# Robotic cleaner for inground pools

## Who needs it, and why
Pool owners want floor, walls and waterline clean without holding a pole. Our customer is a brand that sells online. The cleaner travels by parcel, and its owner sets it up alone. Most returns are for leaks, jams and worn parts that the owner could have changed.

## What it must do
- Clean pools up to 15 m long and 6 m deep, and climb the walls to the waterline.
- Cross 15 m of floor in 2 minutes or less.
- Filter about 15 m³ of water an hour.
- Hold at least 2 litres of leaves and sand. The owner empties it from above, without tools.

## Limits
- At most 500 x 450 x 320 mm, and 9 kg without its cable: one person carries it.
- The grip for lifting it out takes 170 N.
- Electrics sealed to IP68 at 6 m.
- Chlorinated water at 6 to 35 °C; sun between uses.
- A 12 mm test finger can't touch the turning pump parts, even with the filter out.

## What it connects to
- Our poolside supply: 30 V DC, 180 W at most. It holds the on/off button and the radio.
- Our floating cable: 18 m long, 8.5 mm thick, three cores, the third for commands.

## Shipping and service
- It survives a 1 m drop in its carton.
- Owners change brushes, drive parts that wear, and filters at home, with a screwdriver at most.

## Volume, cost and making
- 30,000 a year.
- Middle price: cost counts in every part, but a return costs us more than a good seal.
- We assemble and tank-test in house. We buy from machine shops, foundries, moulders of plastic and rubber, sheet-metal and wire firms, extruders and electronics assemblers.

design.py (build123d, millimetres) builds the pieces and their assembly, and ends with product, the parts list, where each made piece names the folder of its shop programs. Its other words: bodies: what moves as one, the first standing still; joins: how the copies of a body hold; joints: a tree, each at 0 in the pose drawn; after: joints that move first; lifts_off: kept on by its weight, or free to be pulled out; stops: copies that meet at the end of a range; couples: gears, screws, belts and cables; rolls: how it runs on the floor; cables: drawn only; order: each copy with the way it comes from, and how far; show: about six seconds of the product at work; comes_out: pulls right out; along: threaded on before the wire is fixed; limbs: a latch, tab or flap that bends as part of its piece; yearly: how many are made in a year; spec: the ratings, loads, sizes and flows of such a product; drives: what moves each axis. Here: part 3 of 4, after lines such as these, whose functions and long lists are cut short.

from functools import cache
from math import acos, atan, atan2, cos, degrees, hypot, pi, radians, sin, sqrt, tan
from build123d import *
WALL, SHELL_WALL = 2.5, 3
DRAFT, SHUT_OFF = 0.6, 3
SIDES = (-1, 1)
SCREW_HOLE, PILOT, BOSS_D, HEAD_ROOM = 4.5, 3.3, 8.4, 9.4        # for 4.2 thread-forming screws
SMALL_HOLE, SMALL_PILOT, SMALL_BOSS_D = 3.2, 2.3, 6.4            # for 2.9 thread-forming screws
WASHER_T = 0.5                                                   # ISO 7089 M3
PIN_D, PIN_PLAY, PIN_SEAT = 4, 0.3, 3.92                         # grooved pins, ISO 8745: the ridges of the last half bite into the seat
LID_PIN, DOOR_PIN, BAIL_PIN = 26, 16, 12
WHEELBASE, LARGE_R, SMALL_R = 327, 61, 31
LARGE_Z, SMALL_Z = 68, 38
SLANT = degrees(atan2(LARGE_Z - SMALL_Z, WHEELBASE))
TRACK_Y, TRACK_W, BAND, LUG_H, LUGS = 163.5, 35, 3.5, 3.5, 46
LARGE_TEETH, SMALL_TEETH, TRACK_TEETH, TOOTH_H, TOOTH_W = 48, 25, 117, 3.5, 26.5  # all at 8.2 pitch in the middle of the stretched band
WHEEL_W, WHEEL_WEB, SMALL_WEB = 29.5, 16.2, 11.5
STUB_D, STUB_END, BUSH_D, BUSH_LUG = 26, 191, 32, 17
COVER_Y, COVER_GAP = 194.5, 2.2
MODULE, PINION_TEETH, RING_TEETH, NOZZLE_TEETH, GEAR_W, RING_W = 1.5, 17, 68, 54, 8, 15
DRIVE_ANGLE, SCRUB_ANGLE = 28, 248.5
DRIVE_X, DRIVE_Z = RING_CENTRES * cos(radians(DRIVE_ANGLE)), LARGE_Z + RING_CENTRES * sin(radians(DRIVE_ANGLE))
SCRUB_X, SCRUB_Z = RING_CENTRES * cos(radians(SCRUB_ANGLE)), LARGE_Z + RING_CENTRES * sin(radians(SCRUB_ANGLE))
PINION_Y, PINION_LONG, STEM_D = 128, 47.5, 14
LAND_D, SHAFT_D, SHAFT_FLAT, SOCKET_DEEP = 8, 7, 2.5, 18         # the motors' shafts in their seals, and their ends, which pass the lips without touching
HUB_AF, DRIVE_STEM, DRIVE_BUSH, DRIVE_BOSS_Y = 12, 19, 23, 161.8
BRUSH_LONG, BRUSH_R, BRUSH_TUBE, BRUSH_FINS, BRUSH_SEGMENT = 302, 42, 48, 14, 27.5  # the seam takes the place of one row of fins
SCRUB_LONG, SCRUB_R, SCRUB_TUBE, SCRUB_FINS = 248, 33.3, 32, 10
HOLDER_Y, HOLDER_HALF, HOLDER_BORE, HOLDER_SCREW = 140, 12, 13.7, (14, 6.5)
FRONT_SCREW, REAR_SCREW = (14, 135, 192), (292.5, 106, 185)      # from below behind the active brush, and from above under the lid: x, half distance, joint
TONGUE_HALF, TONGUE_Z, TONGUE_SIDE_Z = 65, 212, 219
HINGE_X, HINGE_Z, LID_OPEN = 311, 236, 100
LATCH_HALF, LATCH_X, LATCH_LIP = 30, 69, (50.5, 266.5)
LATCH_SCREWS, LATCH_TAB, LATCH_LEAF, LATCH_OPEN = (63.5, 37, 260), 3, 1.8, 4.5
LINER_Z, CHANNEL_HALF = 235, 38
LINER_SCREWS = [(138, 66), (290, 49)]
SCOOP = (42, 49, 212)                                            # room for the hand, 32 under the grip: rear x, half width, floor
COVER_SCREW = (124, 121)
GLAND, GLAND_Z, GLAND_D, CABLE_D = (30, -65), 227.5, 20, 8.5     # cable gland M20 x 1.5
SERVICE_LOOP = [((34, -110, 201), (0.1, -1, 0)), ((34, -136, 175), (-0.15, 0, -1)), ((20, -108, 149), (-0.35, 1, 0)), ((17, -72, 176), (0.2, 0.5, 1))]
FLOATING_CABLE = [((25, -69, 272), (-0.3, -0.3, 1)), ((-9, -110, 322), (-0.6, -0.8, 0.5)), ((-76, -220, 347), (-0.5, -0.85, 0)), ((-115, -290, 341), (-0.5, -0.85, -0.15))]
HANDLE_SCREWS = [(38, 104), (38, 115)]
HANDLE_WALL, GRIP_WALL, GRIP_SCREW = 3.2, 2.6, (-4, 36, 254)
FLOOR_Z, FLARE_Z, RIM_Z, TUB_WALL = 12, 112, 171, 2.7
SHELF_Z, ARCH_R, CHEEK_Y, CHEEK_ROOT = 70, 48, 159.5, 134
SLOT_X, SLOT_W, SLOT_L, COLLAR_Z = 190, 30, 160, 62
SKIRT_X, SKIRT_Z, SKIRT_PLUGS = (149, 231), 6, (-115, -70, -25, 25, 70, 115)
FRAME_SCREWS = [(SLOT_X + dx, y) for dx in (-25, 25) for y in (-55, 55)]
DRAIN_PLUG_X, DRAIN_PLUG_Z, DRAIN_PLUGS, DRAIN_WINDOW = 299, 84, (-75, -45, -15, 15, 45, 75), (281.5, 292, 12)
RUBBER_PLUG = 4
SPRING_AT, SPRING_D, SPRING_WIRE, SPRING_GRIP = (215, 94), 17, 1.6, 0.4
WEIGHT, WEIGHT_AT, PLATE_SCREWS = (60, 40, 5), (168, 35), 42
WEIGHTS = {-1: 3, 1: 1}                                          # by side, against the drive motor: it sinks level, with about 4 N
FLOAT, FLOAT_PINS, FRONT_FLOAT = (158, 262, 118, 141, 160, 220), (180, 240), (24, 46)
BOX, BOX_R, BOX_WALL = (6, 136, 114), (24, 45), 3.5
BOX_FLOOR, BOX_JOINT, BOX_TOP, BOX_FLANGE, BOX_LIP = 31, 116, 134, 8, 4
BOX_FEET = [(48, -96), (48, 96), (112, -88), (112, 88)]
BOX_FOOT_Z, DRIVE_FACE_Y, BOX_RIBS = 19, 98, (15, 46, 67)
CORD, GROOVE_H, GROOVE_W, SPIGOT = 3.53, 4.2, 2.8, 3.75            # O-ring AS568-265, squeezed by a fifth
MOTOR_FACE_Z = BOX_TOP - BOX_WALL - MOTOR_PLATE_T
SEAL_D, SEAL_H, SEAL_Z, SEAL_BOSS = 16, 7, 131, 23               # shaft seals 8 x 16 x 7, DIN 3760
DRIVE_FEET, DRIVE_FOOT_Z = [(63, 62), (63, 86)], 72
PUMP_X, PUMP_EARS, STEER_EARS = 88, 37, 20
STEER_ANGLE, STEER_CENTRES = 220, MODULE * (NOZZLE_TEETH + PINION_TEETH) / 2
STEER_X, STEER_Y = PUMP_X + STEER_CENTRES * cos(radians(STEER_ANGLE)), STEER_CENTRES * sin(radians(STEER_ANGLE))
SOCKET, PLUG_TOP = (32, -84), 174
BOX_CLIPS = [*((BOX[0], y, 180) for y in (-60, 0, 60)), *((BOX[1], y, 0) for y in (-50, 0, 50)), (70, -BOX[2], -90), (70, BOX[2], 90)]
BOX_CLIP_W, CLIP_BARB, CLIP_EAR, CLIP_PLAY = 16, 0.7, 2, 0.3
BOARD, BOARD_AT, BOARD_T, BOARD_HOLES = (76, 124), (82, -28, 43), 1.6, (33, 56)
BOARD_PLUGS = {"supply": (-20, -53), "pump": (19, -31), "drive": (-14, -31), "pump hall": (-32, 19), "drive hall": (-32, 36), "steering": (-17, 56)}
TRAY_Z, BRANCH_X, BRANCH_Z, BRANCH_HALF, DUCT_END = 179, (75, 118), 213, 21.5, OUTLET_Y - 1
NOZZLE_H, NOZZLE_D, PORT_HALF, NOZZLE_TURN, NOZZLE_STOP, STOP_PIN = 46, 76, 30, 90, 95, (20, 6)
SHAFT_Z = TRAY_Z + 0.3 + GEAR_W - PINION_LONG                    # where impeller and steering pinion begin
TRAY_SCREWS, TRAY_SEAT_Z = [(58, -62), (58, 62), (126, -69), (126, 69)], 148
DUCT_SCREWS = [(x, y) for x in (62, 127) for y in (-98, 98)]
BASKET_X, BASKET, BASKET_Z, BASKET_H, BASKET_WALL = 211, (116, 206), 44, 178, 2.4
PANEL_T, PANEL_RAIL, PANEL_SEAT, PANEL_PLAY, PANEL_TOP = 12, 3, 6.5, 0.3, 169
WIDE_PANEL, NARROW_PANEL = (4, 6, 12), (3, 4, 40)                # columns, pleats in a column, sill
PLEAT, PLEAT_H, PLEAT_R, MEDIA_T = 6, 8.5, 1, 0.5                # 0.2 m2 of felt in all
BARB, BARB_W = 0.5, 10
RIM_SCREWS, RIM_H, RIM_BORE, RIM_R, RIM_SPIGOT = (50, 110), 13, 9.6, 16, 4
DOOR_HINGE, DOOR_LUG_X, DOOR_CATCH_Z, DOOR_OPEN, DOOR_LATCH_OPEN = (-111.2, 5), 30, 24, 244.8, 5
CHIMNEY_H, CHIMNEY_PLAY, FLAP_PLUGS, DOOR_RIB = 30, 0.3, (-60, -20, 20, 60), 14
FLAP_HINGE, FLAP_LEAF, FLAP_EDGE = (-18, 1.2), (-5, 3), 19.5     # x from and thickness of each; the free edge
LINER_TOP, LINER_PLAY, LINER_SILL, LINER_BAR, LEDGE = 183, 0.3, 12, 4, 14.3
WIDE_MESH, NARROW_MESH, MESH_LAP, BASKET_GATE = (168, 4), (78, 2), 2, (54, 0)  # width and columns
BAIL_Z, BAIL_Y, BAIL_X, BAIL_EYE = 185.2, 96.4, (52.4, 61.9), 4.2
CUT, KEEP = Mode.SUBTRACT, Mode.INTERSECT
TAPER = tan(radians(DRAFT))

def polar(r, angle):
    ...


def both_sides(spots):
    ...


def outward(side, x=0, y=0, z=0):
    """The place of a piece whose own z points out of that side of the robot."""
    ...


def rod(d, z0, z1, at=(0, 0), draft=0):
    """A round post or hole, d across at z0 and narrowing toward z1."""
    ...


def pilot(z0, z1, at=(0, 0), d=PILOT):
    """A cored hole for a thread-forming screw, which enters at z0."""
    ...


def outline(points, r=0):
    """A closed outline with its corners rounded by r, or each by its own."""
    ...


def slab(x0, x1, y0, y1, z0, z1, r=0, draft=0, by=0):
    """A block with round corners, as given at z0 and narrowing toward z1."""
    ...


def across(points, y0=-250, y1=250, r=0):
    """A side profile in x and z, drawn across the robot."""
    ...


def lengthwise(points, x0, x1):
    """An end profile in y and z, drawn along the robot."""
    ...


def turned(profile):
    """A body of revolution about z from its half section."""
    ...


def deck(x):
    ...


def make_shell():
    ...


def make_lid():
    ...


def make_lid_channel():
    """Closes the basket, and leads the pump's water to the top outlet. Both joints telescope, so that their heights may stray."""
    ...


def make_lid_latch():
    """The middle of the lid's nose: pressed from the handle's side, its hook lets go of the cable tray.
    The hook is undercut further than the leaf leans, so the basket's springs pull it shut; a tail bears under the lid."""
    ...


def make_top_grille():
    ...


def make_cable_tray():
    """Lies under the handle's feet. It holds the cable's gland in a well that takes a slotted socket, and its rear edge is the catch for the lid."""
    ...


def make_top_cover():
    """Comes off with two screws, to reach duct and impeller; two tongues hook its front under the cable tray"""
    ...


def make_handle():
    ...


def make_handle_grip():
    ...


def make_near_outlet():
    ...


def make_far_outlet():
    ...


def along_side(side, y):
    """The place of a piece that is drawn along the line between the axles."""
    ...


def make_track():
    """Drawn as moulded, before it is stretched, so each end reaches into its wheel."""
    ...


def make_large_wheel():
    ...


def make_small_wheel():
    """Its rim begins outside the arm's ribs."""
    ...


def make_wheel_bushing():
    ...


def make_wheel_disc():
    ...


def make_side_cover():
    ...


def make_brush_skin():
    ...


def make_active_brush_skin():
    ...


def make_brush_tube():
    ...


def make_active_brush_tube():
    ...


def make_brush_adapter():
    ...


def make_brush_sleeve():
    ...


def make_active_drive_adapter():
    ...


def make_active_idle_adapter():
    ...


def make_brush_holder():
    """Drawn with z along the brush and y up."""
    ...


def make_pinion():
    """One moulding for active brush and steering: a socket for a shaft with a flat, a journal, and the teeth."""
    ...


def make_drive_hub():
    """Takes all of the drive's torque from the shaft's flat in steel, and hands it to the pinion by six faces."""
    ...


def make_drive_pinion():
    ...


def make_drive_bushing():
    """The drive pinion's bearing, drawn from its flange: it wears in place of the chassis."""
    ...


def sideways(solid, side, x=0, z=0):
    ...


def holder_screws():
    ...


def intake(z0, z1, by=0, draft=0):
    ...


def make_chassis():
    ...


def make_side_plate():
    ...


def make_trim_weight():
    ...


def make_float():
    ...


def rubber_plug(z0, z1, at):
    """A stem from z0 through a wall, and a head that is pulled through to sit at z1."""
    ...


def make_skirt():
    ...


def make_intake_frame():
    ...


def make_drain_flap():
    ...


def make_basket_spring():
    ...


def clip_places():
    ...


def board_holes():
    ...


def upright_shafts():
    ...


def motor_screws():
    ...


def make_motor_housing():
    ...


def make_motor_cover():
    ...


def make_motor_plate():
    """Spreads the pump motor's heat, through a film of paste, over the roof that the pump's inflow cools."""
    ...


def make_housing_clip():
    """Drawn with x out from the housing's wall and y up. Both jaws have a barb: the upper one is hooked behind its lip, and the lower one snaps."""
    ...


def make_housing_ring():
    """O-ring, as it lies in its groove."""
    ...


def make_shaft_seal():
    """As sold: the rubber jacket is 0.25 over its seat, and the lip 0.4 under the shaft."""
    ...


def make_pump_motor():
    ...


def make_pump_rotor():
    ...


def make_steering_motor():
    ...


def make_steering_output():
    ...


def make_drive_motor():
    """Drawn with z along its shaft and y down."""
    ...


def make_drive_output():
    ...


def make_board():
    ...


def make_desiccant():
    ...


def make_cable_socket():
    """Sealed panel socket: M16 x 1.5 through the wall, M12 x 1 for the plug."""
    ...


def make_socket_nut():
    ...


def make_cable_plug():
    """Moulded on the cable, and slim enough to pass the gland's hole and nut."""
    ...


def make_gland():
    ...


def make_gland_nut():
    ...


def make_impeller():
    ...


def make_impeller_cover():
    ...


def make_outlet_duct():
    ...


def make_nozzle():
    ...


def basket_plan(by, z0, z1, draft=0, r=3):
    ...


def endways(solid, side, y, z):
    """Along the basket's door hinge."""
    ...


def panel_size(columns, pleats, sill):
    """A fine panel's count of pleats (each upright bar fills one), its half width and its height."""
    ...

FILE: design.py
def on_wall(turn, by):
    """A place on a wall of the basket, set in by `by` at its foot: x along the wall, y up it, z outward."""
    return Rot(0, 0, turn) * Pos(0, by - BASKET[turn % 180 == 0] / 2, 0) * Rot(90 + DRAFT, 0, 0)


def panel_place(turn):
    """Its flange lies on the inside of the wall, where the water presses it."""
    return on_wall(turn, BASKET_WALL) * Pos(0, (NARROW_PANEL if turn % 180 == 0 else WIDE_PANEL)[2], -PANEL_SEAT)


def basket_windows():
    sizes = {turn: panel_size(*(NARROW_PANEL if turn % 180 == 0 else WIDE_PANEL)) for turn in range(0, 360, 90)}
    return [slab(-half, half, 0, high, PANEL_SEAT - 0.2, PANEL_T, 2, by=-PANEL_PLAY).moved(panel_place(turn)) for turn, (_, half, high) in sizes.items()]


def rim_screws():
    return [(u * RIM_SCREWS[0], v * RIM_SCREWS[1]) for u in SIDES for v in SIDES]


def door_pin_holes(d):
    return [endways(rod(d, DOOR_LUG_X - 8, 90), s, *DOOR_HINGE) for s in SIDES]


def make_basket_frame():
    (y, z), wall = DOOR_HINGE, BASKET[1] / 2
    with BuildPart() as frame:
        add(basket_plan(0, 0, BASKET_H, -DRAFT))
        for u, v in rim_screws():
            boss = slab(u - 4.3, u + 4.3, wall - 1, abs(v) + 4.2, BASKET_H - 14, BASKET_H, (0, 0, 4, 4))
            add(boss if v > 0 else boss.mirror(Plane.XZ))
        add([Solid.extrude(Face(outline([(s * (DOOR_LUG_X - 6), *p) for p in ((1 - wall, z - 4.6), (1 - wall, z + 4.6), (y - 4.5, z + 4.5), (y - 4.5, z - 4.5))], [0, 0, 4.4, 4.4])), (s * 6, 0, 0)) for s in SIDES])
        add(lengthwise([(wall - 1, DOOR_CATCH_Z - 7.5), (wall + 0.1, DOOR_CATCH_Z - 7.5), (wall + 2.4, DOOR_CATCH_Z - 0.8), (wall + 2.4, DOOR_CATCH_Z), (wall - 1, DOOR_CATCH_Z)], -5, 5))
        add(basket_plan(BASKET_WALL, 0, BASKET_H + 1, -DRAFT) - basket_plan(0, 0, BASKET_WALL), mode=CUT)
        add(liner_plan(-2.3, BASKET_WALL, 6, 1) - liner_plan(-LINER_PLAY, BASKET_WALL, 6, -3))     # locates the liner on the ledge
        add(slab(0, BASKET[0] / 2 - liner_inset(BASKET_WALL) + 0.1, -2.5, 2.5, BASKET_WALL, BASKET_WALL - 0.8, draft=3), mode=CUT)  # clears the liner's gate
        add([basket_plan(LEDGE, 0, BASKET_WALL, r=RIM_R), *basket_windows(), *(pilot(BASKET_H, BASKET_H - 12, at) for at in rim_screws()), *door_pin_holes(PIN_D + PIN_PLAY)], mode=CUT)
    return frame.part


def under_pleats(count, lift=0):
    """All that lies inside the pleated felt's middle, or inside a face `lift` further out. Its two ends run on flat."""
    rise, low, first = PLEAT_H - 2 * PLEAT_R, 1 + MEDIA_T / 2 + PLEAT_R, -count * PLEAT / 2
    lean = degrees(acos(2 * PLEAT_R / hypot(PLEAT / 2, rise)) - atan2(rise, PLEAT / 2))
    arcs = []
    for k in range(2 * count + 1):
        way, z = (1, low + rise) if k % 2 == 0 else (-1, low)
        angles = (90 if k == 0 else 180 - lean, 90 - 30 * (k == 0) + 30 * (k == 2 * count), 90 if k == 2 * count else lean)
        arcs.append([Vector(first + k * PLEAT / 2 + u, -10, z + way * v) for u, v in (polar(PLEAT_R + way * lift, a) for a in angles)])
    back = [arcs[-1][2], *(Vector(x, -10, z) for x, z in ((10 - first, arcs[0][0].Z), (10 - first, -10), (first - 10, -10), (first - 10, arcs[0][0].Z))), arcs[0][0]]
    edges = [*(Edge.make_three_point_arc(*arc) for arc in arcs), *(Edge.make_line(a[2], b[0]) for a, b in zip(arcs, arcs[1:])), *(Edge.make_line(a, b) for a, b in zip(back, back[1:]))]
    return Solid.extrude(Face(Wire(edges)), (0, BASKET_H + 20, 0))


def filter_media(panel):
    count, half, high = panel_size(*panel)
    with BuildPart() as media:
        add(under_pleats(count, MEDIA_T / 2))
        add(under_pleats(count, -MEDIA_T / 2), mode=CUT)
        add(slab(-half, half, 0, high, 0, PANEL_T, by=PANEL_RAIL / 2), mode=KEEP)
    return media.part


def panel_barbs(panel):
    """Where the four barbs stand: side, and height."""
    return [(s, panel_size(*panel)[2] * share) for s in SIDES for share in (0.25, 0.75)]


def filter_frame(panel):
    """Drawn with z outward. It clicks into its window from inside, and a push from outside frees it."""
    (columns, pleats, _), (count, half, high), catch = panel, panel_size(*panel), PANEL_SEAT + BASKET_WALL + 0.05
    rows, edge = [(PANEL_RAIL, high / 2 - 2), (high / 2 + 2, high - PANEL_RAIL)], half - PANEL_RAIL
    starts = [k * (pleats + 1) * PLEAT - edge for k in range(columns)]
    barb = [(-0.5, catch), (PANEL_PLAY, catch), (PANEL_PLAY + BARB, catch + 0.4), (PANEL_PLAY + BARB, catch + 0.7), (-0.5, PANEL_T - 0.2)]
    with BuildPart() as frame:
        add([*(slab(-half, half, 0, high, PANEL_SEAT - 1, z, 2, DRAFT) for z in (0, PANEL_T)), slab(-half, half, 0, high, PANEL_SEAT - 2, PANEL_SEAT, 2, by=-3)])
        add([across([(s * (half + u), z) for u, z in barb], y - BARB_W / 2, y + BARB_W / 2) for s, y in panel_barbs(panel)])
        add([slab(x, x + pleats * PLEAT, *row, PANEL_T, 0, draft=DRAFT) - under_pleats(count, MEDIA_T / 2) for x in starts for row in rows], mode=CUT)
        add([slab(-edge, edge, *row, 0, PANEL_T, draft=DRAFT) & under_pleats(count, -MEDIA_T / 2) for row in rows], mode=CUT)
        add(filter_media(panel), mode=CUT)
    return frame.part


def make_wide_panel():
    return filter_frame(WIDE_PANEL)


def make_narrow_panel():
    return filter_frame(NARROW_PANEL)


def make_wide_filter_felt():
    return filter_media(WIDE_PANEL)


def make_narrow_filter_felt():
    return filter_media(NARROW_PANEL)


def liner_inset(z):
    return RIM_BORE + LINER_PLAY + (LINER_TOP - z) * TAPER

def liner_plan(by, z0, z1, draft=-DRAFT):
    """The outside of the coarse liner, or `by` inside it."""
    return basket_plan(liner_inset(z0) + by, z0, z1, draft, RIM_R)


def mesh_place(turn):
    """Flush with the inside of the liner."""
    return on_wall(turn, liner_inset(0) + WALL) * Pos(0, LINER_SILL, 0)


def coarse_mesh(wide):
    with BuildPart() as mesh:
        add(slab(-wide / 2, wide / 2, 0, PANEL_TOP - LINER_SILL, 0, MEDIA_T, 1, by=-MESH_LAP))
    return mesh.part


def make_wide_coarse_mesh():
    return coarse_mesh(WIDE_MESH[0])


def make_narrow_coarse_mesh():
    return coarse_mesh(NARROW_MESH[0])


def liner_walls():
    """Each wall's place, and the width and columns of its mesh."""
    return [(mesh_place(turn), *(NARROW_MESH if turn % 180 == 0 else WIDE_MESH)) for turn in range(0, 360, 90)]


def make_coarse_liner():
    """A cage that is moulded onto four meshes. It stands on the frame's ledge and clicks in under the rim; a pinch on its long sides frees it."""
    high, out = (PANEL_TOP - LINER_SILL + LINER_BAR) / 2, BASKET[0] / 2 - RIM_BORE
    barb = [(out - 1, BASKET_H - 6), (out + BARB, BASKET_H - 1), (out + BARB, BASKET_H - 0.1), (out - 1, BASKET_H - 0.1)]
    with BuildPart() as liner:
        add(liner_plan(0, BASKET_WALL, LINER_TOP))
        add([across([(s * x, z) for x, z in barb], -BARB_W / 2, BARB_W / 2) for s in SIDES])
        add(liner_plan(WALL, BASKET_WALL, LINER_TOP), mode=CUT)
        for place, wide, columns in liner_walls():
            pitch = (wide + LINER_BAR) / columns
            windows = [slab(x, x + pitch - LINER_BAR, y, y + high - LINER_BAR, 0, WALL + 0.1, 2) for x in (k * pitch - wide / 2 for k in range(columns)) for y in (0, high)]
            add([part.moved(place) for part in (*windows, coarse_mesh(wide))], mode=CUT)
    return liner.part


def make_basket_rim():
    """Each end of the handle lies between its wall and a lug, and the pin is pressed into both."""
    top, lug = BASKET_H + WALL, BAIL_Y + BAIL_EYE + 0.3
    with BuildPart() as rim:
        add([basket_plan(-1.9, BASKET_H, top), *(slab(u - 5, u + 5, v * 0.9, v * 1.04, BASKET_H, top, 4) for u, v in rim_screws())])
        add([basket_plan(0.8, BASKET_H, BASKET_H - 3, 1) - basket_plan(2.6, BASKET_H, BASKET_H - 3, -1), basket_plan(7, top, BASKET_H + RIM_H, DRAFT, RIM_R)])
        add([across([(-5, top), (5, top), (4.3, BAIL_Z + 4.5), (-4.3, BAIL_Z + 4.5)], r=[0, 0, 3.5, 3.5]) & slab(-9, 9, s * lug, s * (lug + 4), top, BAIL_Z + 5, draft=DRAFT) for s in SIDES])
        add(basket_plan(RIM_BORE, BASKET_H, BASKET_H + RIM_H, -DRAFT, RIM_R), mode=CUT)
        add([*(sideways(rod(PIN_SEAT, BAIL_Y - 4, lug + 5), s, 0, BAIL_Z) for s in SIDES), *(rod(SCREW_HOLE, BASKET_H, top, at) for at in rim_screws())], mode=CUT)
    return rim.part


def make_basket_handle():
    """Drawn about its pins, lying flat. The bar is an I-beam, deep in the way that it lifts."""
    (x0, x1), half = BAIL_X, BAIL_Z - BASKET_H - WALL
    with BuildPart() as handle:
        for way in SIDES:
            add(slab(0, x1, -BAIL_Y - 3.8, BAIL_Y + 3.8, 0, way * half, (0, 8, 8, 0), 1) - slab(-5, x0, -BAIL_Y, BAIL_Y, 0, way * half, (0, 1.5, 1.5, 0), -1))
            add(slab(x0 + 2.6, x1 - 2.6, -BAIL_Y, BAIL_Y, way * half, way * 1.5, 1.5, 1), mode=CUT)
        add([sideways(rod(2 * half - 0.4, BAIL_Y, BAIL_Y + BAIL_EYE), s) for s in SIDES])
        add([sideways(rod(PIN_D + PIN_PLAY, BAIL_Y - 1, BAIL_Y + 9), s) for s in SIDES], mode=CUT)
    return handle.part


def chimney(by, z0, z1):
    """Slides over the chassis's collar, along the same taper."""
    gap = WALL + CHIMNEY_PLAY - (BASKET_Z + z0 - FLOOR_Z - TUB_WALL + 1) * TAPER
    return intake(z0, z1, by - gap, DRAFT).moved(Location((-BASKET_X, 0)))


def door_ribs():
    """Under the door against the filter's pressure, where the outer two stop it on the frame; on top, a tongue that enters the frame along one long edge."""
    x, edge, out = SLOT_X - BASKET_X + SLOT_W / 2 + 4.5, BASKET[0] / 2 - 6, BASKET[0] / 2 - LEDGE - 0.3
    ribs = [(u - 0.95, u + 0.95, start, 84) for u, start in ((-edge, -84), (edge / 2, -70), (edge, -84))] + [(x, edge, v - 0.95, v + 0.95) for v in (-60, -20, 20, 60)]
    return [*(slab(*rib, -WALL, -WALL - DOOR_RIB, draft=DRAFT) for rib in ribs), slab(out - 2, out, -84, 84, 0, 6, draft=2)]


def make_basket_door():
    (y, z), wall, x = DOOR_HINGE, BASKET[1] / 2, SLOT_X - BASKET_X
    with BuildPart() as door:
        add([basket_plan(0, -WALL, 0), chimney(-2.2, 0, CHIMNEY_H), *(rod(SPRING_D - 2 * SPRING_WIRE - 1, -WALL, -WALL - 3, (u - BASKET_X, v), 20) for u, v in both_sides([SPRING_AT]))])
        add(door_ribs())
        for s in SIDES:
            x0, x1 = s * (DOOR_LUG_X + 0.3), s * (DOOR_LUG_X + 8.3)
            add([slab(x0, x1, y - 1.5, 1 - wall, -WALL, 0), slab(x0, x1, y - 1.5, y + 1.5, -1, z), endways(rod(8.6, abs(x0), abs(x1)), s, y, z)])
        add([slab(-10, 10, wall - 1, wall + 3.3, -WALL, 0), slab(-10, 10, wall + 0.5, wall + 3.3, 0, DOOR_CATCH_Z + 9, draft=DRAFT)])
        add([chimney(0, -WALL, CHIMNEY_H - WALL), slab(x - 8, x + 16.5, -SLOT_L / 2 - 1, SLOT_L / 2 + 1, CHIMNEY_H - 3, CHIMNEY_H, 3), door_catch(), *door_pin_holes(PIN_SEAT),
             *(rod(RUBBER_PLUG, CHIMNEY_H - 3, CHIMNEY_H, (x - 13, v)) for v in FLAP_PLUGS),
             *(rod(SPRING_D - 9, -WALL, -WALL - 3, (u - BASKET_X, v)) for u, v in both_sides([SPRING_AT]))], mode=CUT)
        add(rod(5, 0, -0.8, BASKET_GATE), mode=CUT)     # clears the frame's gate mark
    return door.part


def door_catch():
    return slab(-5.5, 5.5, BASKET[1] / 2 + 0.1, 140, DOOR_CATCH_Z - 8, DOOR_CATCH_Z + 0.1)


def make_inlet_flap():
    """It bends at its thin hinge; the thick leaf bridges the chimney under the water of a lifted basket"""
    with BuildPart() as flap:
        add([slab(x, FLAP_EDGE, -SLOT_L / 2 - 4, SLOT_L / 2 + 4, 0, thick, 3) for x, thick in (FLAP_HINGE, FLAP_LEAF)])
        add([rubber_plug(0, -WALL, (-13, y)) for y in FLAP_PLUGS])
    return flap.part


# ---------------------------------------------------------------- standard parts

def pan_head(d, long, head, high, point):
    with BuildPart() as screw:
        add(turned([(0, -long), (point[0] / 2, -long), (d / 2, point[1] - long), (d / 2, 0), (head / 2, 0), (head / 2, 0.55 * high), (0.32 * head, high), (0, high)]))
        add([slab(-0.27 * head, 0.27 * head, -0.06 * head, 0.06 * head, 0.45 * high, high).rotate(Axis.Z, a) for a in (0, 90)], mode=CUT)
    return screw.part


def make_screw(long=13):
    return pan_head(4.2, long, 8, 3.49, (0.8, 3.36))


def make_small_screw(long=9.5):
    return pan_head(2.9, long, 5.5, 2.41, (0.6, 2.32))


def make_shaft_screw():
    return pan_head(3, 10, 5.6, 2.4, (2.3, 0.36))


def make_washer():
    with BuildPart() as washer:
        add(rod(7, 0, WASHER_T))
        add(rod(SMALL_HOLE, 0, WASHER_T), mode=CUT)
    return washer.part


def make_hinge_pin(long):
    with BuildPart() as pin:
        add(rod(PIN_D, 0, long))
        chamfer(pin.edges().filter_by(GeomType.CIRCLE), 0.4)
    return pin.part


# ---------------------------------------------------------------- assembly

def down(x, y, z):
    """A screw that goes in from above."""
    return Pos(x, y, z)


def up(x, y, z):
    return Pos(x, y, z) * Rot(180, 0, 0)


def on_axle(side, x, y, z, turn=0):
    return outward(side, x, y, z) * Rot(0, 0, side * turn)


def ring_mesh(angle):
    """How far a pinion is turned, to mesh with the far wheel's ring gear at that angle."""
    return -angle + (SLANT + 180 + angle) * RING_TEETH / PINION_TEETH


BRUSH_TURN, DRIVE_TURN, SCRUB_TURN = SLANT + 180 / SMALL_TEETH, ring_mesh(DRIVE_ANGLE), ring_mesh(SCRUB_ANGLE)
STEER_TURN = STEER_ANGLE + 180 + (STEER_ANGLE * NOZZLE_TEETH + 180) / PINION_TEETH
SHAFT_SEAT = SOCKET_DEEP + 3
DOOR_Y, DOOR_Z = DOOR_HINGE[0], BASKET_Z + DOOR_HINGE[1]

if __name__ == "__main__":
    screw, long_screw, small_screw, shaft_screw, pinion, seal = make_screw(), make_screw(16), make_small_screw(), make_shaft_screw(), make_pinion(), make_shaft_seal()
    lid_pin, door_pin, handle_pin = make_hinge_pin(LID_PIN), make_hinge_pin(DOOR_PIN), make_hinge_pin(BAIL_PIN)
    track, side_cover, large_wheel, small_wheel, bushing, disc = make_track(), make_side_cover(), make_large_wheel(), make_small_wheel(), make_wheel_bushing(), make_wheel_disc()
    adapter, sleeve, holder, side_plate, weight, foam = make_brush_adapter(), make_brush_sleeve(), make_brush_holder(), make_side_plate(), make_trim_weight(), make_float()
    skirt, spring, clip = make_skirt(), make_basket_spring(), make_housing_clip()
    wide, narrow, wide_felt, narrow_felt = make_wide_panel(), make_narrow_panel(), make_wide_filter_felt(), make_narrow_filter_felt()
    wide_mesh, narrow_mesh = make_wide_coarse_mesh(), make_narrow_coarse_mesh()
    basket, steering = Pos(BASKET_X, 0, BASKET_Z), Pos(STEER_X, STEER_Y) * Rot(0, 0, STEER_TURN)
    assembly = Compound(children=[
        Pos() * make_chassis(),  # Chassis-1
        *[Pos(x, 0, FLOOR_Z) * skirt for x in SKIRT_X],  # Skirt
        Pos() * make_intake_frame(),  # Intake frame-1
        *[up(*at, FLOOR_Z - WALL) * screw for at in FRAME_SCREWS],  # Intake screw
        Pos() * make_drain_flap(),  # Drain flap-1
        *[Pos(*at, FLOOR_Z + TUB_WALL) * spring for at in both_sides([SPRING_AT])],  # Basket spring
        *[outward(s, WEIGHT_AT[0], CHEEK_Y - (WEIGHTS[s] - k - 0.5) * WEIGHT[2], WEIGHT_AT[1]) * weight for s in SIDES for k in range(WEIGHTS[s])],  # Trim weight
        *[outward(s, WEIGHT_AT[0], CHEEK_Y, WEIGHT_AT[1]) * side_plate for s in SIDES],  # Side plate
        *[outward(s, WEIGHT_AT[0] + u * PLATE_SCREWS, CHEEK_Y + 12 + WALL, WEIGHT_AT[1]) * screw for s in SIDES for u in SIDES],  # Plate screw
        Pos() * make_motor_housing(),  # Motor housing-1
        Pos() * make_motor_cover(),  # Motor cover-1
        Pos(0, 0, BOX_JOINT - GROOVE_H / 2) * make_housing_ring(),  # Housing O-ring-1
        *[place * Rot(90, 0, 0) * clip for place in clip_places()],  # Housing clip
        outward(1, DRIVE_X, BOX[2] + 2, DRIVE_Z) * seal,  # Shaft seal-1
        *[Pos(*at, SEAL_Z) * seal for at in upright_shafts()],  # Shaft seal
        Pos(*BOARD_AT) * make_board(),  # Control board-1
        *[down(*at, BOARD_AT[2] + BOARD_T) * small_screw for at in board_holes()],  # Board screw
        Pos(98, 64, BOX_FLOOR + BOX_WALL) * make_desiccant(),  # Desiccant bag-1
        outward(1, DRIVE_X, DRIVE_FACE_Y, DRIVE_Z) * make_drive_motor(),  # Drive motor-1
        on_axle(1, DRIVE_X, DRIVE_FACE_Y, DRIVE_Z, DRIVE_TURN) * make_drive_output(),  # Drive output-1
        *[down(*at, DRIVE_FOOT_Z + 3) * screw for at in DRIVE_FEET],  # Drive motor screw
        Pos(0, 0, MOTOR_FACE_Z) * make_motor_plate(),  # Motor plate-1
        Pos(PUMP_X, 0, MOTOR_FACE_Z) * make_pump_motor(),  # Pump motor-1
        Pos(PUMP_X, 0, MOTOR_FACE_Z) * make_pump_rotor(),  # Pump rotor-1
        Pos(STEER_X, STEER_Y, MOTOR_FACE_Z) * Rot(0, 0, STEER_ANGLE) * make_steering_motor(),  # Steering motor-1
        steering * Pos(0, 0, MOTOR_FACE_Z) * make_steering_output(),  # Steering output-1
        *[up(*at, MOTOR_FACE_Z - 3) * long_screw for at in motor_screws()],  # Motor screw
        Pos(*SOCKET, BOX_TOP) * make_cable_socket(),  # Cable socket-1
        up(*SOCKET, BOX_TOP - BOX_WALL) * make_socket_nut(),  # Socket nut-1
        Pos(*SOCKET, BOX_TOP) * make_cable_plug(),  # Cable plug-1
        *[up(*at, BOX_FOOT_Z - TUB_WALL) * screw for at in BOX_FEET],  # Foot screw
        on_axle(1, DRIVE_X, PINION_Y, DRIVE_Z, DRIVE_TURN) * make_drive_hub(),  # Drive hub-1
        on_axle(1, DRIVE_X, PINION_Y, DRIVE_Z, DRIVE_TURN) * make_drive_pinion(),  # Drive pinion-1
        outward(1, DRIVE_X, DRIVE_BOSS_Y, DRIVE_Z) * make_drive_bushing(),  # Drive bushing-1
        on_axle(1, SCRUB_X, PINION_Y, SCRUB_Z, SCRUB_TURN) * pinion,  # Pinion-1
        steering * Pos(0, 0, SHAFT_Z) * pinion,  # Pinion-2
        Pos(PUMP_X, 0, SHAFT_Z) * make_impeller(),  # Impeller-1
        outward(1, DRIVE_X, PINION_Y + SHAFT_SEAT, DRIVE_Z) * shaft_screw,  # Shaft screw, thread lock-1
        *[down(*at, SHAFT_Z + SHAFT_SEAT) * shaft_screw for at in upright_shafts()],  # Shaft screw, thread lock
        Pos() * make_impeller_cover(),  # Impeller cover-1
        *[down(*at, TRAY_SEAT_Z + WALL) * screw for at in TRAY_SCREWS],  # Impeller cover screw
        Pos(PUMP_X, 0, TRAY_Z + 0.2) * make_nozzle(),  # Steering nozzle-1
        Pos() * make_outlet_duct(),  # Outlet duct-1
        *[down(*at, TRAY_Z + WALL) * screw for at in DUCT_SCREWS],  # Duct screw
        basket * make_basket_frame(),  # Basket frame-1
        *[basket * panel_place(a) * wide for a in (90, 270)],  # Wide filter panel
        *[basket * panel_place(a) * wide_felt for a in (90, 270)],  # Wide filter felt
        *[basket * panel_place(a) * narrow for a in (0, 180)],  # Narrow filter panel
        *[basket * panel_place(a) * narrow_felt for a in (0, 180)],  # Narrow filter felt
        basket * make_coarse_liner(),  # Coarse liner-1
        *[basket * mesh_place(a) * wide_mesh for a in (90, 270)],  # Wide coarse mesh
        *[basket * mesh_place(a) * narrow_mesh for a in (0, 180)],  # Narrow coarse mesh
        basket * make_basket_rim(),  # Basket rim-1
        *[basket * down(*at, BASKET_H + WALL) * screw for at in rim_screws()],  # Rim screw
        basket * Pos(0, 0, BAIL_Z) * make_basket_handle(),  # Basket handle-1
        *[basket * outward(s, 0, BAIL_Y - 2.8, BAIL_Z) * handle_pin for s in SIDES],  # Handle pin
        basket * make_basket_door(),  # Basket door-1
        *[Pos(BASKET_X + s * (DOOR_LUG_X - DOOR_PIN / 2), DOOR_Y, DOOR_Z) * Rot(0, 90 * s, 0) * door_pin for s in SIDES],  # Door pin
        Pos(SLOT_X, 0, BASKET_Z + CHIMNEY_H) * make_inlet_flap(),  # Inlet flap-1
        Pos() * make_shell(),  # Shell-1
        *[up(x, y, z - 3) * long_screw for x, y, z in both_sides([FRONT_SCREW])],  # Shell screw
        *[down(x, y, z + 3) * long_screw for x, y, z in both_sides([REAR_SCREW])],  # Shell screw
        *[Pos((FLOAT[0] + FLOAT[1]) / 2, s * (FLOAT[2] + FLOAT[3]) / 2, FLOAT[4]) * foam for s in SIDES],  # Float
        Pos(*FRONT_FLOAT, SCOOP[2] - WALL - FLOAT[5] + FLOAT[4]) * Rot(0, 0, 90) * foam,  # Float-3
        Pos() * make_near_outlet(),  # Near outlet-1
        Pos() * make_far_outlet(),  # Far outlet-1
        Pos() * make_top_cover(),  # Top cover-1
        *[down(x, y, deck(x) + 3) * screw for x, y in both_sides([COVER_SCREW])],  # Cover screw
        Pos() * make_cable_tray(),  # Cable tray-1
        Pos(*GLAND, GLAND_Z) * make_gland(),  # Cable gland-1
        up(*GLAND, GLAND_Z - 3) * make_gland_nut(),  # Gland nut-1
        Pos() * make_handle(),  # Handle-1
        Pos() * make_handle_grip(),  # Handle grip-1
        *[up(x, y, z + 2) * small_screw for x, y, z in both_sides([GRIP_SCREW])],  # Grip screw
        *[up(x, y, deck(x) - 3.5) * long_screw for x, y in both_sides(HANDLE_SCREWS)],  # Handle screw
        Pos() * make_lid(),  # Lid-1
        Pos() * make_top_grille(),  # Top grille-1
        Pos() * make_lid_channel(),  # Lid channel-1
        *[up(*at, LINER_Z) * screw for at in both_sides(LINER_SCREWS)],  # Channel screw
        Pos() * make_lid_latch(),  # Lid latch-1
        *[up(x, y, z - LATCH_TAB) * small_screw for x, y, z in both_sides([LATCH_SCREWS])],  # Latch screw
        *[outward(s, HINGE_X, TONGUE_HALF + 10 - LID_PIN, HINGE_Z) * lid_pin for s in SIDES],  # Lid pin
        on_axle(1, SCRUB_X, 0, SCRUB_Z, SCRUB_TURN) * make_active_brush_tube(),  # Active brush tube-1
        on_axle(1, SCRUB_X, 0, SCRUB_Z, 90) * make_active_brush_skin(),  # Active brush skin-1
        on_axle(1, SCRUB_X, SCRUB_LONG / 2, SCRUB_Z, SCRUB_TURN) * make_active_drive_adapter(),  # Active drive adapter-1
        on_axle(-1, SCRUB_X, SCRUB_LONG / 2, SCRUB_Z, SCRUB_TURN) * make_active_idle_adapter(),  # Active idle adapter-1
        *[outward(-1, SCRUB_X, -s * HOLDER_Y, SCRUB_Z) * holder for s in SIDES],  # Brush holder
        *[up(*at, SHELF_Z - 3) * screw for at in holder_screws()],  # Holder screw
        outward(1, SCRUB_X, PINION_Y + SHAFT_SEAT, SCRUB_Z) * make_washer(),  # Pinion washer-1
        outward(1, SCRUB_X, PINION_Y + SHAFT_SEAT + WASHER_T, SCRUB_Z) * make_small_screw(13),  # Pinion screw-1
        on_axle(1, WHEELBASE, 0, SMALL_Z, BRUSH_TURN) * make_brush_tube(),  # Brush tube-1
        on_axle(1, WHEELBASE, 0, SMALL_Z, 90) * make_brush_skin(),  # Brush skin-1
        *[on_axle(s, WHEELBASE, BRUSH_LONG / 2, SMALL_Z, BRUSH_TURN) * adapter for s in SIDES],  # Brush adapter
        *[outward(s, WHEELBASE, CHEEK_Y - 2.5, SMALL_Z) * sleeve for s in SIDES],  # Brush sleeve
        *[on_axle(s, WHEELBASE, TRACK_Y, SMALL_Z, BRUSH_TURN) * small_wheel for s in SIDES],  # Small wheel
        *[outward(s, WHEELBASE, TRACK_Y + WHEEL_W - 2, SMALL_Z) * screw for s in SIDES],  # Small wheel screw
        *[outward(s, 0, CHEEK_Y, LARGE_Z) * bushing for s in SIDES],  # Wheel bushing
        *[on_axle(s, 0, TRACK_Y, LARGE_Z, SLANT + 180) * large_wheel for s in SIDES],  # Large wheel
        *[outward(s, 0, STUB_END, LARGE_Z) * disc for s in SIDES],  # Wheel disc
        *[outward(s, 0, STUB_END + WALL, LARGE_Z) * long_screw for s in SIDES],  # Large wheel screw
        *[along_side(s, TRACK_Y) * track for s in SIDES],  # Track
        *[along_side(s, COVER_Y) * side_cover for s in SIDES],  # Side cover
    ])


def made(material, finish, *names, **more):
    return {name: {"folder": name.lower().replace(" ", "_"), "material": material, "finish": finish, **more} for name in names}


def stainless(size, *names):
    return {name: {"bought": size, "material": "stainless steel 316", "finish": "stainless steel"} for name in names}


def thread(male, d, pitch, z0, z1):
    return {"male": male, "d": d, "pitch": pitch, "from": [0, 0, z0], "to": [0, 0, z1]}


def motor(name, case, output, grams, end):
    name += ", shaft 8 mm, hard-chromed to 65 HRC and ground where the seal runs"
    return {case: {"bought": name, "grams": grams[0], "finish": "zinc steel"},
            output: {"bought": name, "grams": grams[1], "material": "stainless steel 316", "finish": "stainless steel", "threads": [thread(False, 3, 0.5, end, end - 10)]}}


def copies(name, *numbers):
    return [f"{name}-{k}" for k in (numbers if len(numbers) > 1 else range(1, numbers[0] + 1))]


def put(what, way=None, travel=30, **more):
    return {"put": [what] if isinstance(what, str) else what, **({"from": way, "travel": travel} if way else {}), **more}


def hook_on(clip, x, y, turn):
    """A clip is hung on the cover's lip and swung in round its upper barb."""
    u, v = polar(BOX_FLANGE - WALL, turn)
    swing = {"at": [x + u, y + v, BOX_JOINT + BOX_WALL + BOX_LIP - CLIP_BARB], "axis": [*polar(1, turn - 90), 0], "angle": 25}
    return put(clip, turn=swing, path=[[0, 0, 2], [*polar(30, turn), 0]])


def each_side(name, travel, inward=1):
    return [put(f"{name}-{k}", [0, s * inward, 0], travel) for k, s in enumerate(SIDES, 1)]


def cable(d, finish, *spots):
    return {"d": d, "finish": finish, "through": [["frame", list(at), list(way)] for at, way in spots]}


def to_plug(name, along=0):
    x, y, z = BOARD_AT
    return (x + BOARD_PLUGS[name][0] + along, y + BOARD_PLUGS[name][1], z + BOARD_T + 6), BELOW


def hinge(name, at, axis, on="frame", **more):
    return {"name": name, "type": "hinge", "on": on, "moves": name, "at": at, "axis": axis, **more}


WHITE, GREY, BLUE, BLACK, RUBBER, DARK = "#f3f3f5 plastic", "#7c7c80 plastic", "#0d3f9f plastic", "#19191b plastic", "#77787c plastic", "#35383c plastic"
ABOVE, BELOW, NEAR, FAR_SIDE = [0, 0, 1], [0, 0, -1], [0, -1, 0], [0, 1, 0]
DRIVE_RATIO, STEER_RATIO = RING_TEETH / PINION_TEETH, -NOZZLE_TEETH / PINION_TEETH
SHAFT_END = SHAFT_Z + SOCKET_DEEP - MOTOR_FACE_Z
PANELS = [("Wide", 1, 0), ("Wide", 2, 180), ("Narrow", 1, 270), ("Narrow", 2, 90)]     # and the way that each faces
MESHES = [f"{w} coarse mesh-{k}" for w, k, _ in PANELS]

product = {
    "name": "Robotic inground pool cleaner, tracked, corded, submersible",
    "yearly": 30000,
    "pieces": {
        **made("ABS", BLACK, "Chassis", "Side plate", "Intake frame", "Impeller cover", "Outlet duct"),
        **made("ASA", WHITE, "Shell", "Side cover", "Top grille"),
        **made("ASA", GREY, "Lid", "Top cover", "Cable tray", "Lid channel", "Lid latch"),
        **made("ASA", BLUE, "Handle", "Handle grip", "Near outlet", "Far outlet"),
        **made("TPU", RUBBER, "Track"),
        **made("TPE", "#626366 plastic", "Brush skin", "Active brush skin", "Skirt"),
        **made("rubber EPDM", "black rubber", "Drain flap", "Inlet flap"),
        **made("PVC", DARK, "Brush tube", "Active brush tube"),
        **made("acetal (POM)", DARK, "Large wheel", "Small wheel", "Wheel disc", "Brush holder", "Active drive adapter", "Active idle adapter", "Steering nozzle"),
        **made("acetal (POM)", "#e6e6e2 plastic", "Brush adapter", "Brush sleeve", "Wheel bushing", "Pinion", "Drive pinion", "Housing clip"),
        **made("HDPE", "#e6e6e2 plastic", "Drive bushing"),
        **made("sintered stainless steel", "stainless steel", "Drive hub"),
        **made("PP-GF30", BLACK, "Motor housing", "Motor cover", "Impeller"),
        **made("PP", "#d9d9d6 plastic", "Basket frame", "Basket rim", "Basket handle", "Basket door"),
        **made("PP", BLACK, "Wide filter panel", "Narrow filter panel", "Coarse liner"),
        **made("felt", "#eeeeea plastic", "Wide filter felt", "Narrow filter felt"),     # spunbond polyester
        **made("fabric", "#c9ccd0 plastic", "Wide coarse mesh", "Narrow coarse mesh"),     # open polyester mesh
        **made("foam", "#e8e8e0 plastic", "Float"),     # rigid, with closed cells
        **made("stainless steel 316", "stainless steel", "Trim weight", "Basket spring"),
        **made("aluminium 5052-H32", "aluminium", "Motor plate"),
        **made("FR4", "green", "Control board"),
        **motor("brushless gear motor 42 mm, 24 V 25 W, 30:1, 100 rpm, 1.2 N m, Hall sensors, foot mounted", "Drive motor", "Drive output", (690, 60), PINION_Y + SOCKET_DEEP - DRIVE_FACE_Y),
        **motor("brushless motor 57 x 70 mm, 24 V 100 W, 3000 rpm, 0.32 N m, Hall sensors, two 608 bearings", "Pump motor", "Pump rotor", (720, 280), SHAFT_END),
        **motor("DC gear motor 28 mm, 24 V 2 W, 190:1, 30 rpm, 0.4 N m, with encoder and suppression capacitors", "Steering motor", "Steering output", (140, 30), SHAFT_END),
        "Shaft seal": {"bought": "twin-lip radial shaft seal 8 x 16 x 7, DIN 3760, for 1 bar, stainless spring, packed with grease", "material": "rubber FKM", "finish": "black rubber", "grams": 3},
        "Housing O-ring": {"bought": "O-ring 196.44 x 3.53", "material": "rubber EPDM", "finish": "black rubber", "grams": 8},
        "Cable gland": {"bought": "cable gland M20 x 1.5 with strain relief, for 6 to 12 mm", "material": "PA6", "finish": BLACK, "grams": 9, "threads": [thread(True, GLAND_D, 1.5, 0, -10)]},
        "Gland nut": {"bought": "lock nut M20 x 1.5", "material": "PA6-GF30", "finish": BLACK, "grams": 2, "threads": [thread(False, GLAND_D, 1.5, 0, 6)]},
        "Cable socket": {"bought": "sealed panel socket M12 on an M16 shank, 3 poles, 12 A, IP68, with gasket", "material": "PBT-GF30", "finish": BLACK, "grams": 14, "threads": [thread(True, 16, 1.5, 0, -14), thread(True, 12, 1, 15, 4)]},
        "Socket nut": {"bought": "lock nut M16 x 1.5", "material": "PA6-GF30", "finish": BLACK, "grams": 3, "threads": [thread(False, 16, 1.5, 0, 8)]},
        "Cable plug": {"bought": "sealed cable plug M12, 3 poles, 12 A, IP68, keyed", "material": "PBT-GF30", "finish": BLACK, "grams": 12, "threads": [thread(False, 12, 1, 5, 15)]},
        "Desiccant bag": {"bought": "silica gel bag 10 g", "finish": "#c89a55 plastic", "grams": 10},
        **stainless("TAPPING 4.2x13", "Intake screw", "Plate screw", "Drive motor screw", "Foot screw", "Impeller cover screw", "Duct screw", "Rim screw",
                    "Cover screw", "Channel screw", "Holder screw", "Small wheel screw"),
        **stainless("TAPPING 4.2x16", "Motor screw", "Shell screw", "Handle screw", "Large wheel screw"),
        **stainless("TAPPING 2.9x9.5", "Board screw", "Grip screw", "Latch screw"),
        **stainless("TAPPING 2.9x13", "Pinion screw"),
        **stainless("ISO7089 M3", "Pinion washer"),
        **stainless("ISO7045 M3x10", "Shaft screw, thread lock"),
        **{name: piece for long, pin in ((LID_PIN, "Lid pin"), (DOOR_PIN, "Door pin"), (BAIL_PIN, "Handle pin")) for name, piece in stainless(f"grooved pin 4 x {long}, ISO 8745", pin).items()},
    },
    "bodies": {
        "frame": ["Chassis-1"],
        "far wheel": ["Large wheel-2"],
        "near wheel": ["Large wheel-1"],
        "drive pinion": ["Drive output-1", "Drive hub-1", "Drive pinion-1", "Shaft screw, thread lock-1"],
        "brush": ["Brush tube-1", "Brush skin-1", *copies("Brush adapter", 2), *copies("Small wheel", 2), *copies("Small wheel screw", 2)],
        "active brush": ["Active brush tube-1", "Active brush skin-1", "Active drive adapter-1", "Active idle adapter-1", "Pinion-1", "Pinion washer-1", "Pinion screw-1"],
        "impeller": ["Pump rotor-1", "Impeller-1", "Shaft screw, thread lock-2"],
        "nozzle": ["Steering nozzle-1"],
        "steering pinion": ["Steering output-1", "Pinion-2", "Shaft screw, thread lock-3"],
        "lid": ["Lid-1", "Top grille-1", "Lid channel-1", "Lid latch-1", *copies("Channel screw", 4), *copies("Latch screw", 2), *copies("Lid pin", 2)],
        "basket": ["Basket frame-1", "Basket rim-1", "Coarse liner-1", *copies("Rim screw", 4), *copies("Handle pin", 2), *MESHES,
                   *(c for w in ("Wide", "Narrow") for p in ("panel", "felt") for c in copies(f"{w} filter {p}", 2))],
        "basket handle": ["Basket handle-1"],
        "basket door": ["Basket door-1", "Inlet flap-1", *copies("Door pin", 2)],
    },
    "joins": [
        *([c, "Chassis-1", "snap"] for c in (*copies("Skirt", 2), *copies("Side cover", 2), "Drain flap-1")),     # skirts and flaps have rubber plugs that are pulled through
        *([c, "Motor housing-1", "snap"] for c in copies("Housing clip", len(BOX_CLIPS))),
        ["Shaft seal-1", "Motor housing-1", "press"], ["Shaft seal-2", "Motor cover-1", "press"], ["Shaft seal-3", "Motor cover-1", "press"],
        ["Desiccant bag-1", "Motor housing-1", "rests"],
        *([c, "Shell-1", "snap"] for c in ("Near outlet-1", "Far outlet-1")),
        *([c, "Shell-1", "press"] for c in copies("Float", 2)), ["Float-3", "Cable tray-1", "press"],
        ["Inlet flap-1", "Basket door-1", "snap"], *([c, "Chassis-1", "press"] for c in copies("Basket spring", 2)),
        ["Brush skin-1", "Brush tube-1", "press"], ["Active brush skin-1", "Active brush tube-1", "press"],
        *([c, "Brush tube-1", "press"] for c in copies("Brush adapter", 2)), *([f"Active {end} adapter-1", "Active brush tube-1", "press"] for end in ("drive", "idle")),
        ["Drive bushing-1", "Chassis-1", "press"],
        *([f"{w} filter felt-{k}", f"{w} filter panel-{k}", "overmould"] for w, k, _ in PANELS), *([f"{w} filter panel-{k}", "Basket frame-1", "snap"] for w, k, _ in PANELS),
        *([c, "Coarse liner-1", "overmould"] for c in MESHES), ["Coarse liner-1", "Basket rim-1", "snap"],
        *([c, part, "press"] for name, part in (("Lid pin", "Lid-1"), ("Door pin", "Basket door-1"), ("Handle pin", "Basket rim-1")) for c in copies(name, 2)),
    ],
    "joints": [
        hinge("far wheel", [0, TRACK_Y + WHEEL_W / 2, LARGE_Z], FAR_SIDE),
        hinge("near wheel", [0, -TRACK_Y - WHEEL_W / 2, LARGE_Z], FAR_SIDE),
        hinge("drive pinion", [DRIVE_X, PINION_Y, DRIVE_Z], FAR_SIDE),
        hinge("brush", [WHEELBASE, 0, SMALL_Z], FAR_SIDE),
        hinge("active brush", [SCRUB_X, 0, SCRUB_Z], FAR_SIDE),
        hinge("impeller", [PUMP_X, 0, SHAFT_Z], ABOVE),
        hinge("nozzle", [PUMP_X, 0, TRAY_Z], ABOVE, range=[-NOZZLE_STOP, NOZZLE_STOP]),
        hinge("steering pinion", [STEER_X, STEER_Y, SHAFT_Z], ABOVE),
        hinge("lid", [HINGE_X, 0, HINGE_Z], FAR_SIDE, range=[0, LID_OPEN], after={"lid latch": LATCH_OPEN}, holds_by=["Lid latch-1", "Cable tray-1"]),
        {"name": "basket", "type": "slide", "on": "frame", "moves": "basket", "at": [BASKET_X, 0, BASKET_Z], "axis": ABOVE, "range": [0, 260], "comes_out": True, "lifts_off": True, "after": {"lid latch": LATCH_OPEN, "lid": LID_OPEN}},
        hinge("basket handle", [BASKET_X, 0, BASKET_Z + BAIL_Z], NEAR, "basket", range=[0, 180], after={"lid latch": LATCH_OPEN, "lid": LID_OPEN}),
        hinge("basket door", [BASKET_X, DOOR_Y, DOOR_Z], [-1, 0, 0], "basket", range=[0, DOOR_OPEN], after={"lid latch": LATCH_OPEN, "lid": LID_OPEN, "basket": 260, "door latch": DOOR_LATCH_OPEN}, holds_by=["Basket door-1", "Basket frame-1"]),
    ],

    "stops": [
        {"joint": "lid", "at": LID_OPEN, "between": ["Lid-1", "Shell-1"]},
        *({"joint": "nozzle", "at": s * NOZZLE_STOP, "between": ["Steering nozzle-1", "Outlet duct-1"]} for s in SIDES),
        *({"joint": "basket handle", "at": at, "between": ["Basket handle-1", "Basket rim-1"]} for at in (0, 180)),
        {"joint": "basket door", "at": DOOR_OPEN, "between": ["Basket door-1", "Basket frame-1"]},
    ],
    "limbs": [
        {"name": "inlet flap", "of": "Inlet flap-1", "box": [[-8, -SLOT_L, -1], [20, SLOT_L, FLAP_LEAF[1] + 1]], "at": [SLOT_X - 8, 0, BASKET_Z + CHIMNEY_H + FLAP_HINGE[1]], "axis": NEAR, "range": [0, 70]},
        {"name": "drain flap", "of": "Drain flap-1", "box": [[265, -100, 43], [DRAIN_PLUG_X - 5, 100, 78]], "at": [DRAIN_PLUG_X - 5, 0, 71.5], "axis": NEAR, "range": [0, 10]},
        {"name": "lid latch", "of": "Lid latch-1", "box": [[40, -LATCH_HALF - 1, 220], [57.5, LATCH_HALF + 1, 266]], "at": [56, 0, 267], "axis": NEAR, "range": [0, LATCH_OPEN]},
        {"name": "door latch", "of": "Basket door-1", "box": [[-11, BASKET[1] / 2 + 0.2, 1], [11, BASKET[1] / 2 + 4, 36]], "at": [BASKET_X, BASKET[1] / 2 + 1.5, BASKET_Z], "axis": [-1, 0, 0], "range": [0, DOOR_LATCH_OPEN]},
    ],
    "couples": [
        {"follows": "drive pinion", "drive": "far wheel", "ratio": DRIVE_RATIO, "between": ["Drive pinion-1", "Large wheel-2"]},
        {"follows": "active brush", "drive": "far wheel", "ratio": DRIVE_RATIO, "between": ["Pinion-1", "Large wheel-2"]},
        {"follows": "brush", "drive": "far wheel", "between": ["Small wheel-2", "Large wheel-2"], "belt": "Track-2"},
        {"follows": "near wheel", "drive": "brush", "between": ["Large wheel-1", "Small wheel-1"], "belt": "Track-1"},
        {"follows": "steering pinion", "drive": "nozzle", "ratio": STEER_RATIO, "between": ["Pinion-2", "Steering nozzle-1"]},
    ],
    "rolls": {"along": [1, 0, 0], "wheels": [["far wheel", "Large wheel-2"], ["near wheel", "Large wheel-1"]], "driven_by": "far wheel"},     # these are sprockets: the tracks' lugs touch the floor
    "drives": [
        {"joint": "far wheel", "by": ["Drive motor-1", "Drive output-1"], "rated": 4, "peak": 8, "speed": 150},
        {"joint": "impeller", "by": ["Pump motor-1", "Pump rotor-1"], "rated": 0.32, "peak": 0.45, "speed": 18000},
        {"joint": "nozzle", "by": ["Steering motor-1", "Steering output-1"], "rated": 1, "peak": 1.5, "speed": 56},
    ],
    # Rails: 30 V 6 A from the poolside supply, by the floating cable and the socket, through a breaker that the processor opens; behind a 1 A fuse, 12 V 0.5 A and 3.3 V 0.1 A.
    # Pump and drive motors: a three-phase bridge each (60 V, 12 A) by a plug for 10 A and 5 A, pulsed to 24 V at most; their Hall sensors on 12 V by a plug of five poles.
    # Steering motor: a 3.6 A bridge, limited to 0.18 A; its encoder is on 3.3 V, by a second lead to the same plug. No two plugs are alike.
    # Commands come down the third wire, at 30 V. Inertial sensor and leak pads are on the board; the stop button is on the supply.
    # What hangs from the motor cover has a loop of lead, so that it is plugged in with the cover 120 up
    # The status LED is on the board, without a light pipe to the outside
    # The floating cable runs on for 18 m, through its swivel, to the supply; only its first half metre is drawn
    "cables": [
        cable(CABLE_D, "#0f8fd6 plastic", ((*SOCKET, PLUG_TOP), ABOVE), *SERVICE_LOOP, ((*GLAND, GLAND_Z - 10), ABOVE), ((*GLAND, GLAND_Z + 23), ABOVE), *FLOATING_CABLE),
        cable(4, "red rubber", ((*SOCKET, BOX_TOP - 14), BELOW), ((44, -96, 86), [0.8, -0.5, -1]), ((82, -101, 70), [1, 0, 0]), ((106, -92, 92), [0, 0.3, 1]), ((84, -84, 114), [-1, 0.2, 0]),
              ((62, -81, 90), BELOW), to_plug("supply")),
        cable(3.6, "black rubber", ((PUMP_X + 10, -26.7, 76), NEAR), ((110, -45, 80), [1, -0.5, 0.5]), ((125, -50, 101), ABOVE), ((100, -56, 120), [-1, -0.2, 0]), ((74, -64, 101), [0, -0.2, -1]),
              ((89, -64, 81), [1, 0.1, -0.7]), to_plug("pump")),
        cable(2.6, "#c9ccd0 plastic", ((PUMP_X - 28.2, -4, 72), [-1, 0, 0]), ((34, -5, 74), [-1, -0.2, 0.2]), ((22, -30, 86), [0, -1, 0.4]), ((20, -44, 108), [0, 0.1, 1]), ((28, -20, 120), [0.6, 1, 0]),
              ((42, -11, 98), [0.2, 0, -1]), ((49, -11, 68), [0.1, 0, -1]), to_plug("pump hall")),
        cable(3, "black rubber", ((DRIVE_X + 12, DRIVE_FACE_Y - 96, DRIVE_Z + 8), NEAR), ((62, -24, 94), [0.5, -1, 0]), ((68, -44, 86), [0, -1, -0.6]), to_plug("drive")),
        cable(2.6, "#c9ccd0 plastic", ((DRIVE_X + 16, DRIVE_FACE_Y - 90, DRIVE_Z - 13), BELOW), to_plug("drive hall")),
        *(cable(2.2, finish, ((STEER_X + u, STEER_Y, MOTOR_FACE_Z - 58), [0.3, 0.6, -1]), ((55 + u, -18, 57), [0.3, 1, -0.4]), ((59 + u, 0, 52), FAR_SIDE),
                ((58 + u, 22, 59 - u), [0, 1, 0.3]), ((70 + u, 44 - u, 64 - u), [1, 0.7, 0.2]), ((96, 52 - 1.5 * u, 82), ABOVE), ((80, 40 - 1.5 * u, 102 - u), [-1, -0.5, 0]),
                ((65 + u, 29, 82), BELOW), to_plug("steering", 2 * u))
          for u, finish in ((-1.5, "#d98a1c plastic"), (1.5, "#c9ccd0 plastic"))),
    ],
    "order": [
        put("Chassis-1"), put(copies("Skirt", 2), BELOW), put("Drain flap-1", BELOW, 90), put("Intake frame-1", BELOW), put(copies("Intake screw", 4), BELOW),
        put(copies("Basket spring", 2), ABOVE, 200), *(put(f"Trim weight-{k}", [0, s, 0], 60) for k, s in enumerate((s for s in SIDES for _ in range(WEIGHTS[s])), 1)), *each_side("Side plate", 50),
        put(copies("Plate screw", 1, 2), NEAR), put(copies("Plate screw", 3, 4), FAR_SIDE),
        {"group": "motor top", "steps": [
            put("Motor cover-1"), put(copies("Shaft seal", 2, 3), ABOVE), put("Cable socket-1", ABOVE), put("Socket nut-1", BELOW),
            put("Motor plate-1", BELOW), put(["Pump motor-1", "Pump rotor-1"], BELOW, 70), put(["Steering motor-1", "Steering output-1"], BELOW, 70), put(copies("Motor screw", 4), BELOW),
            put("Housing O-ring-1", BELOW, 80)]},
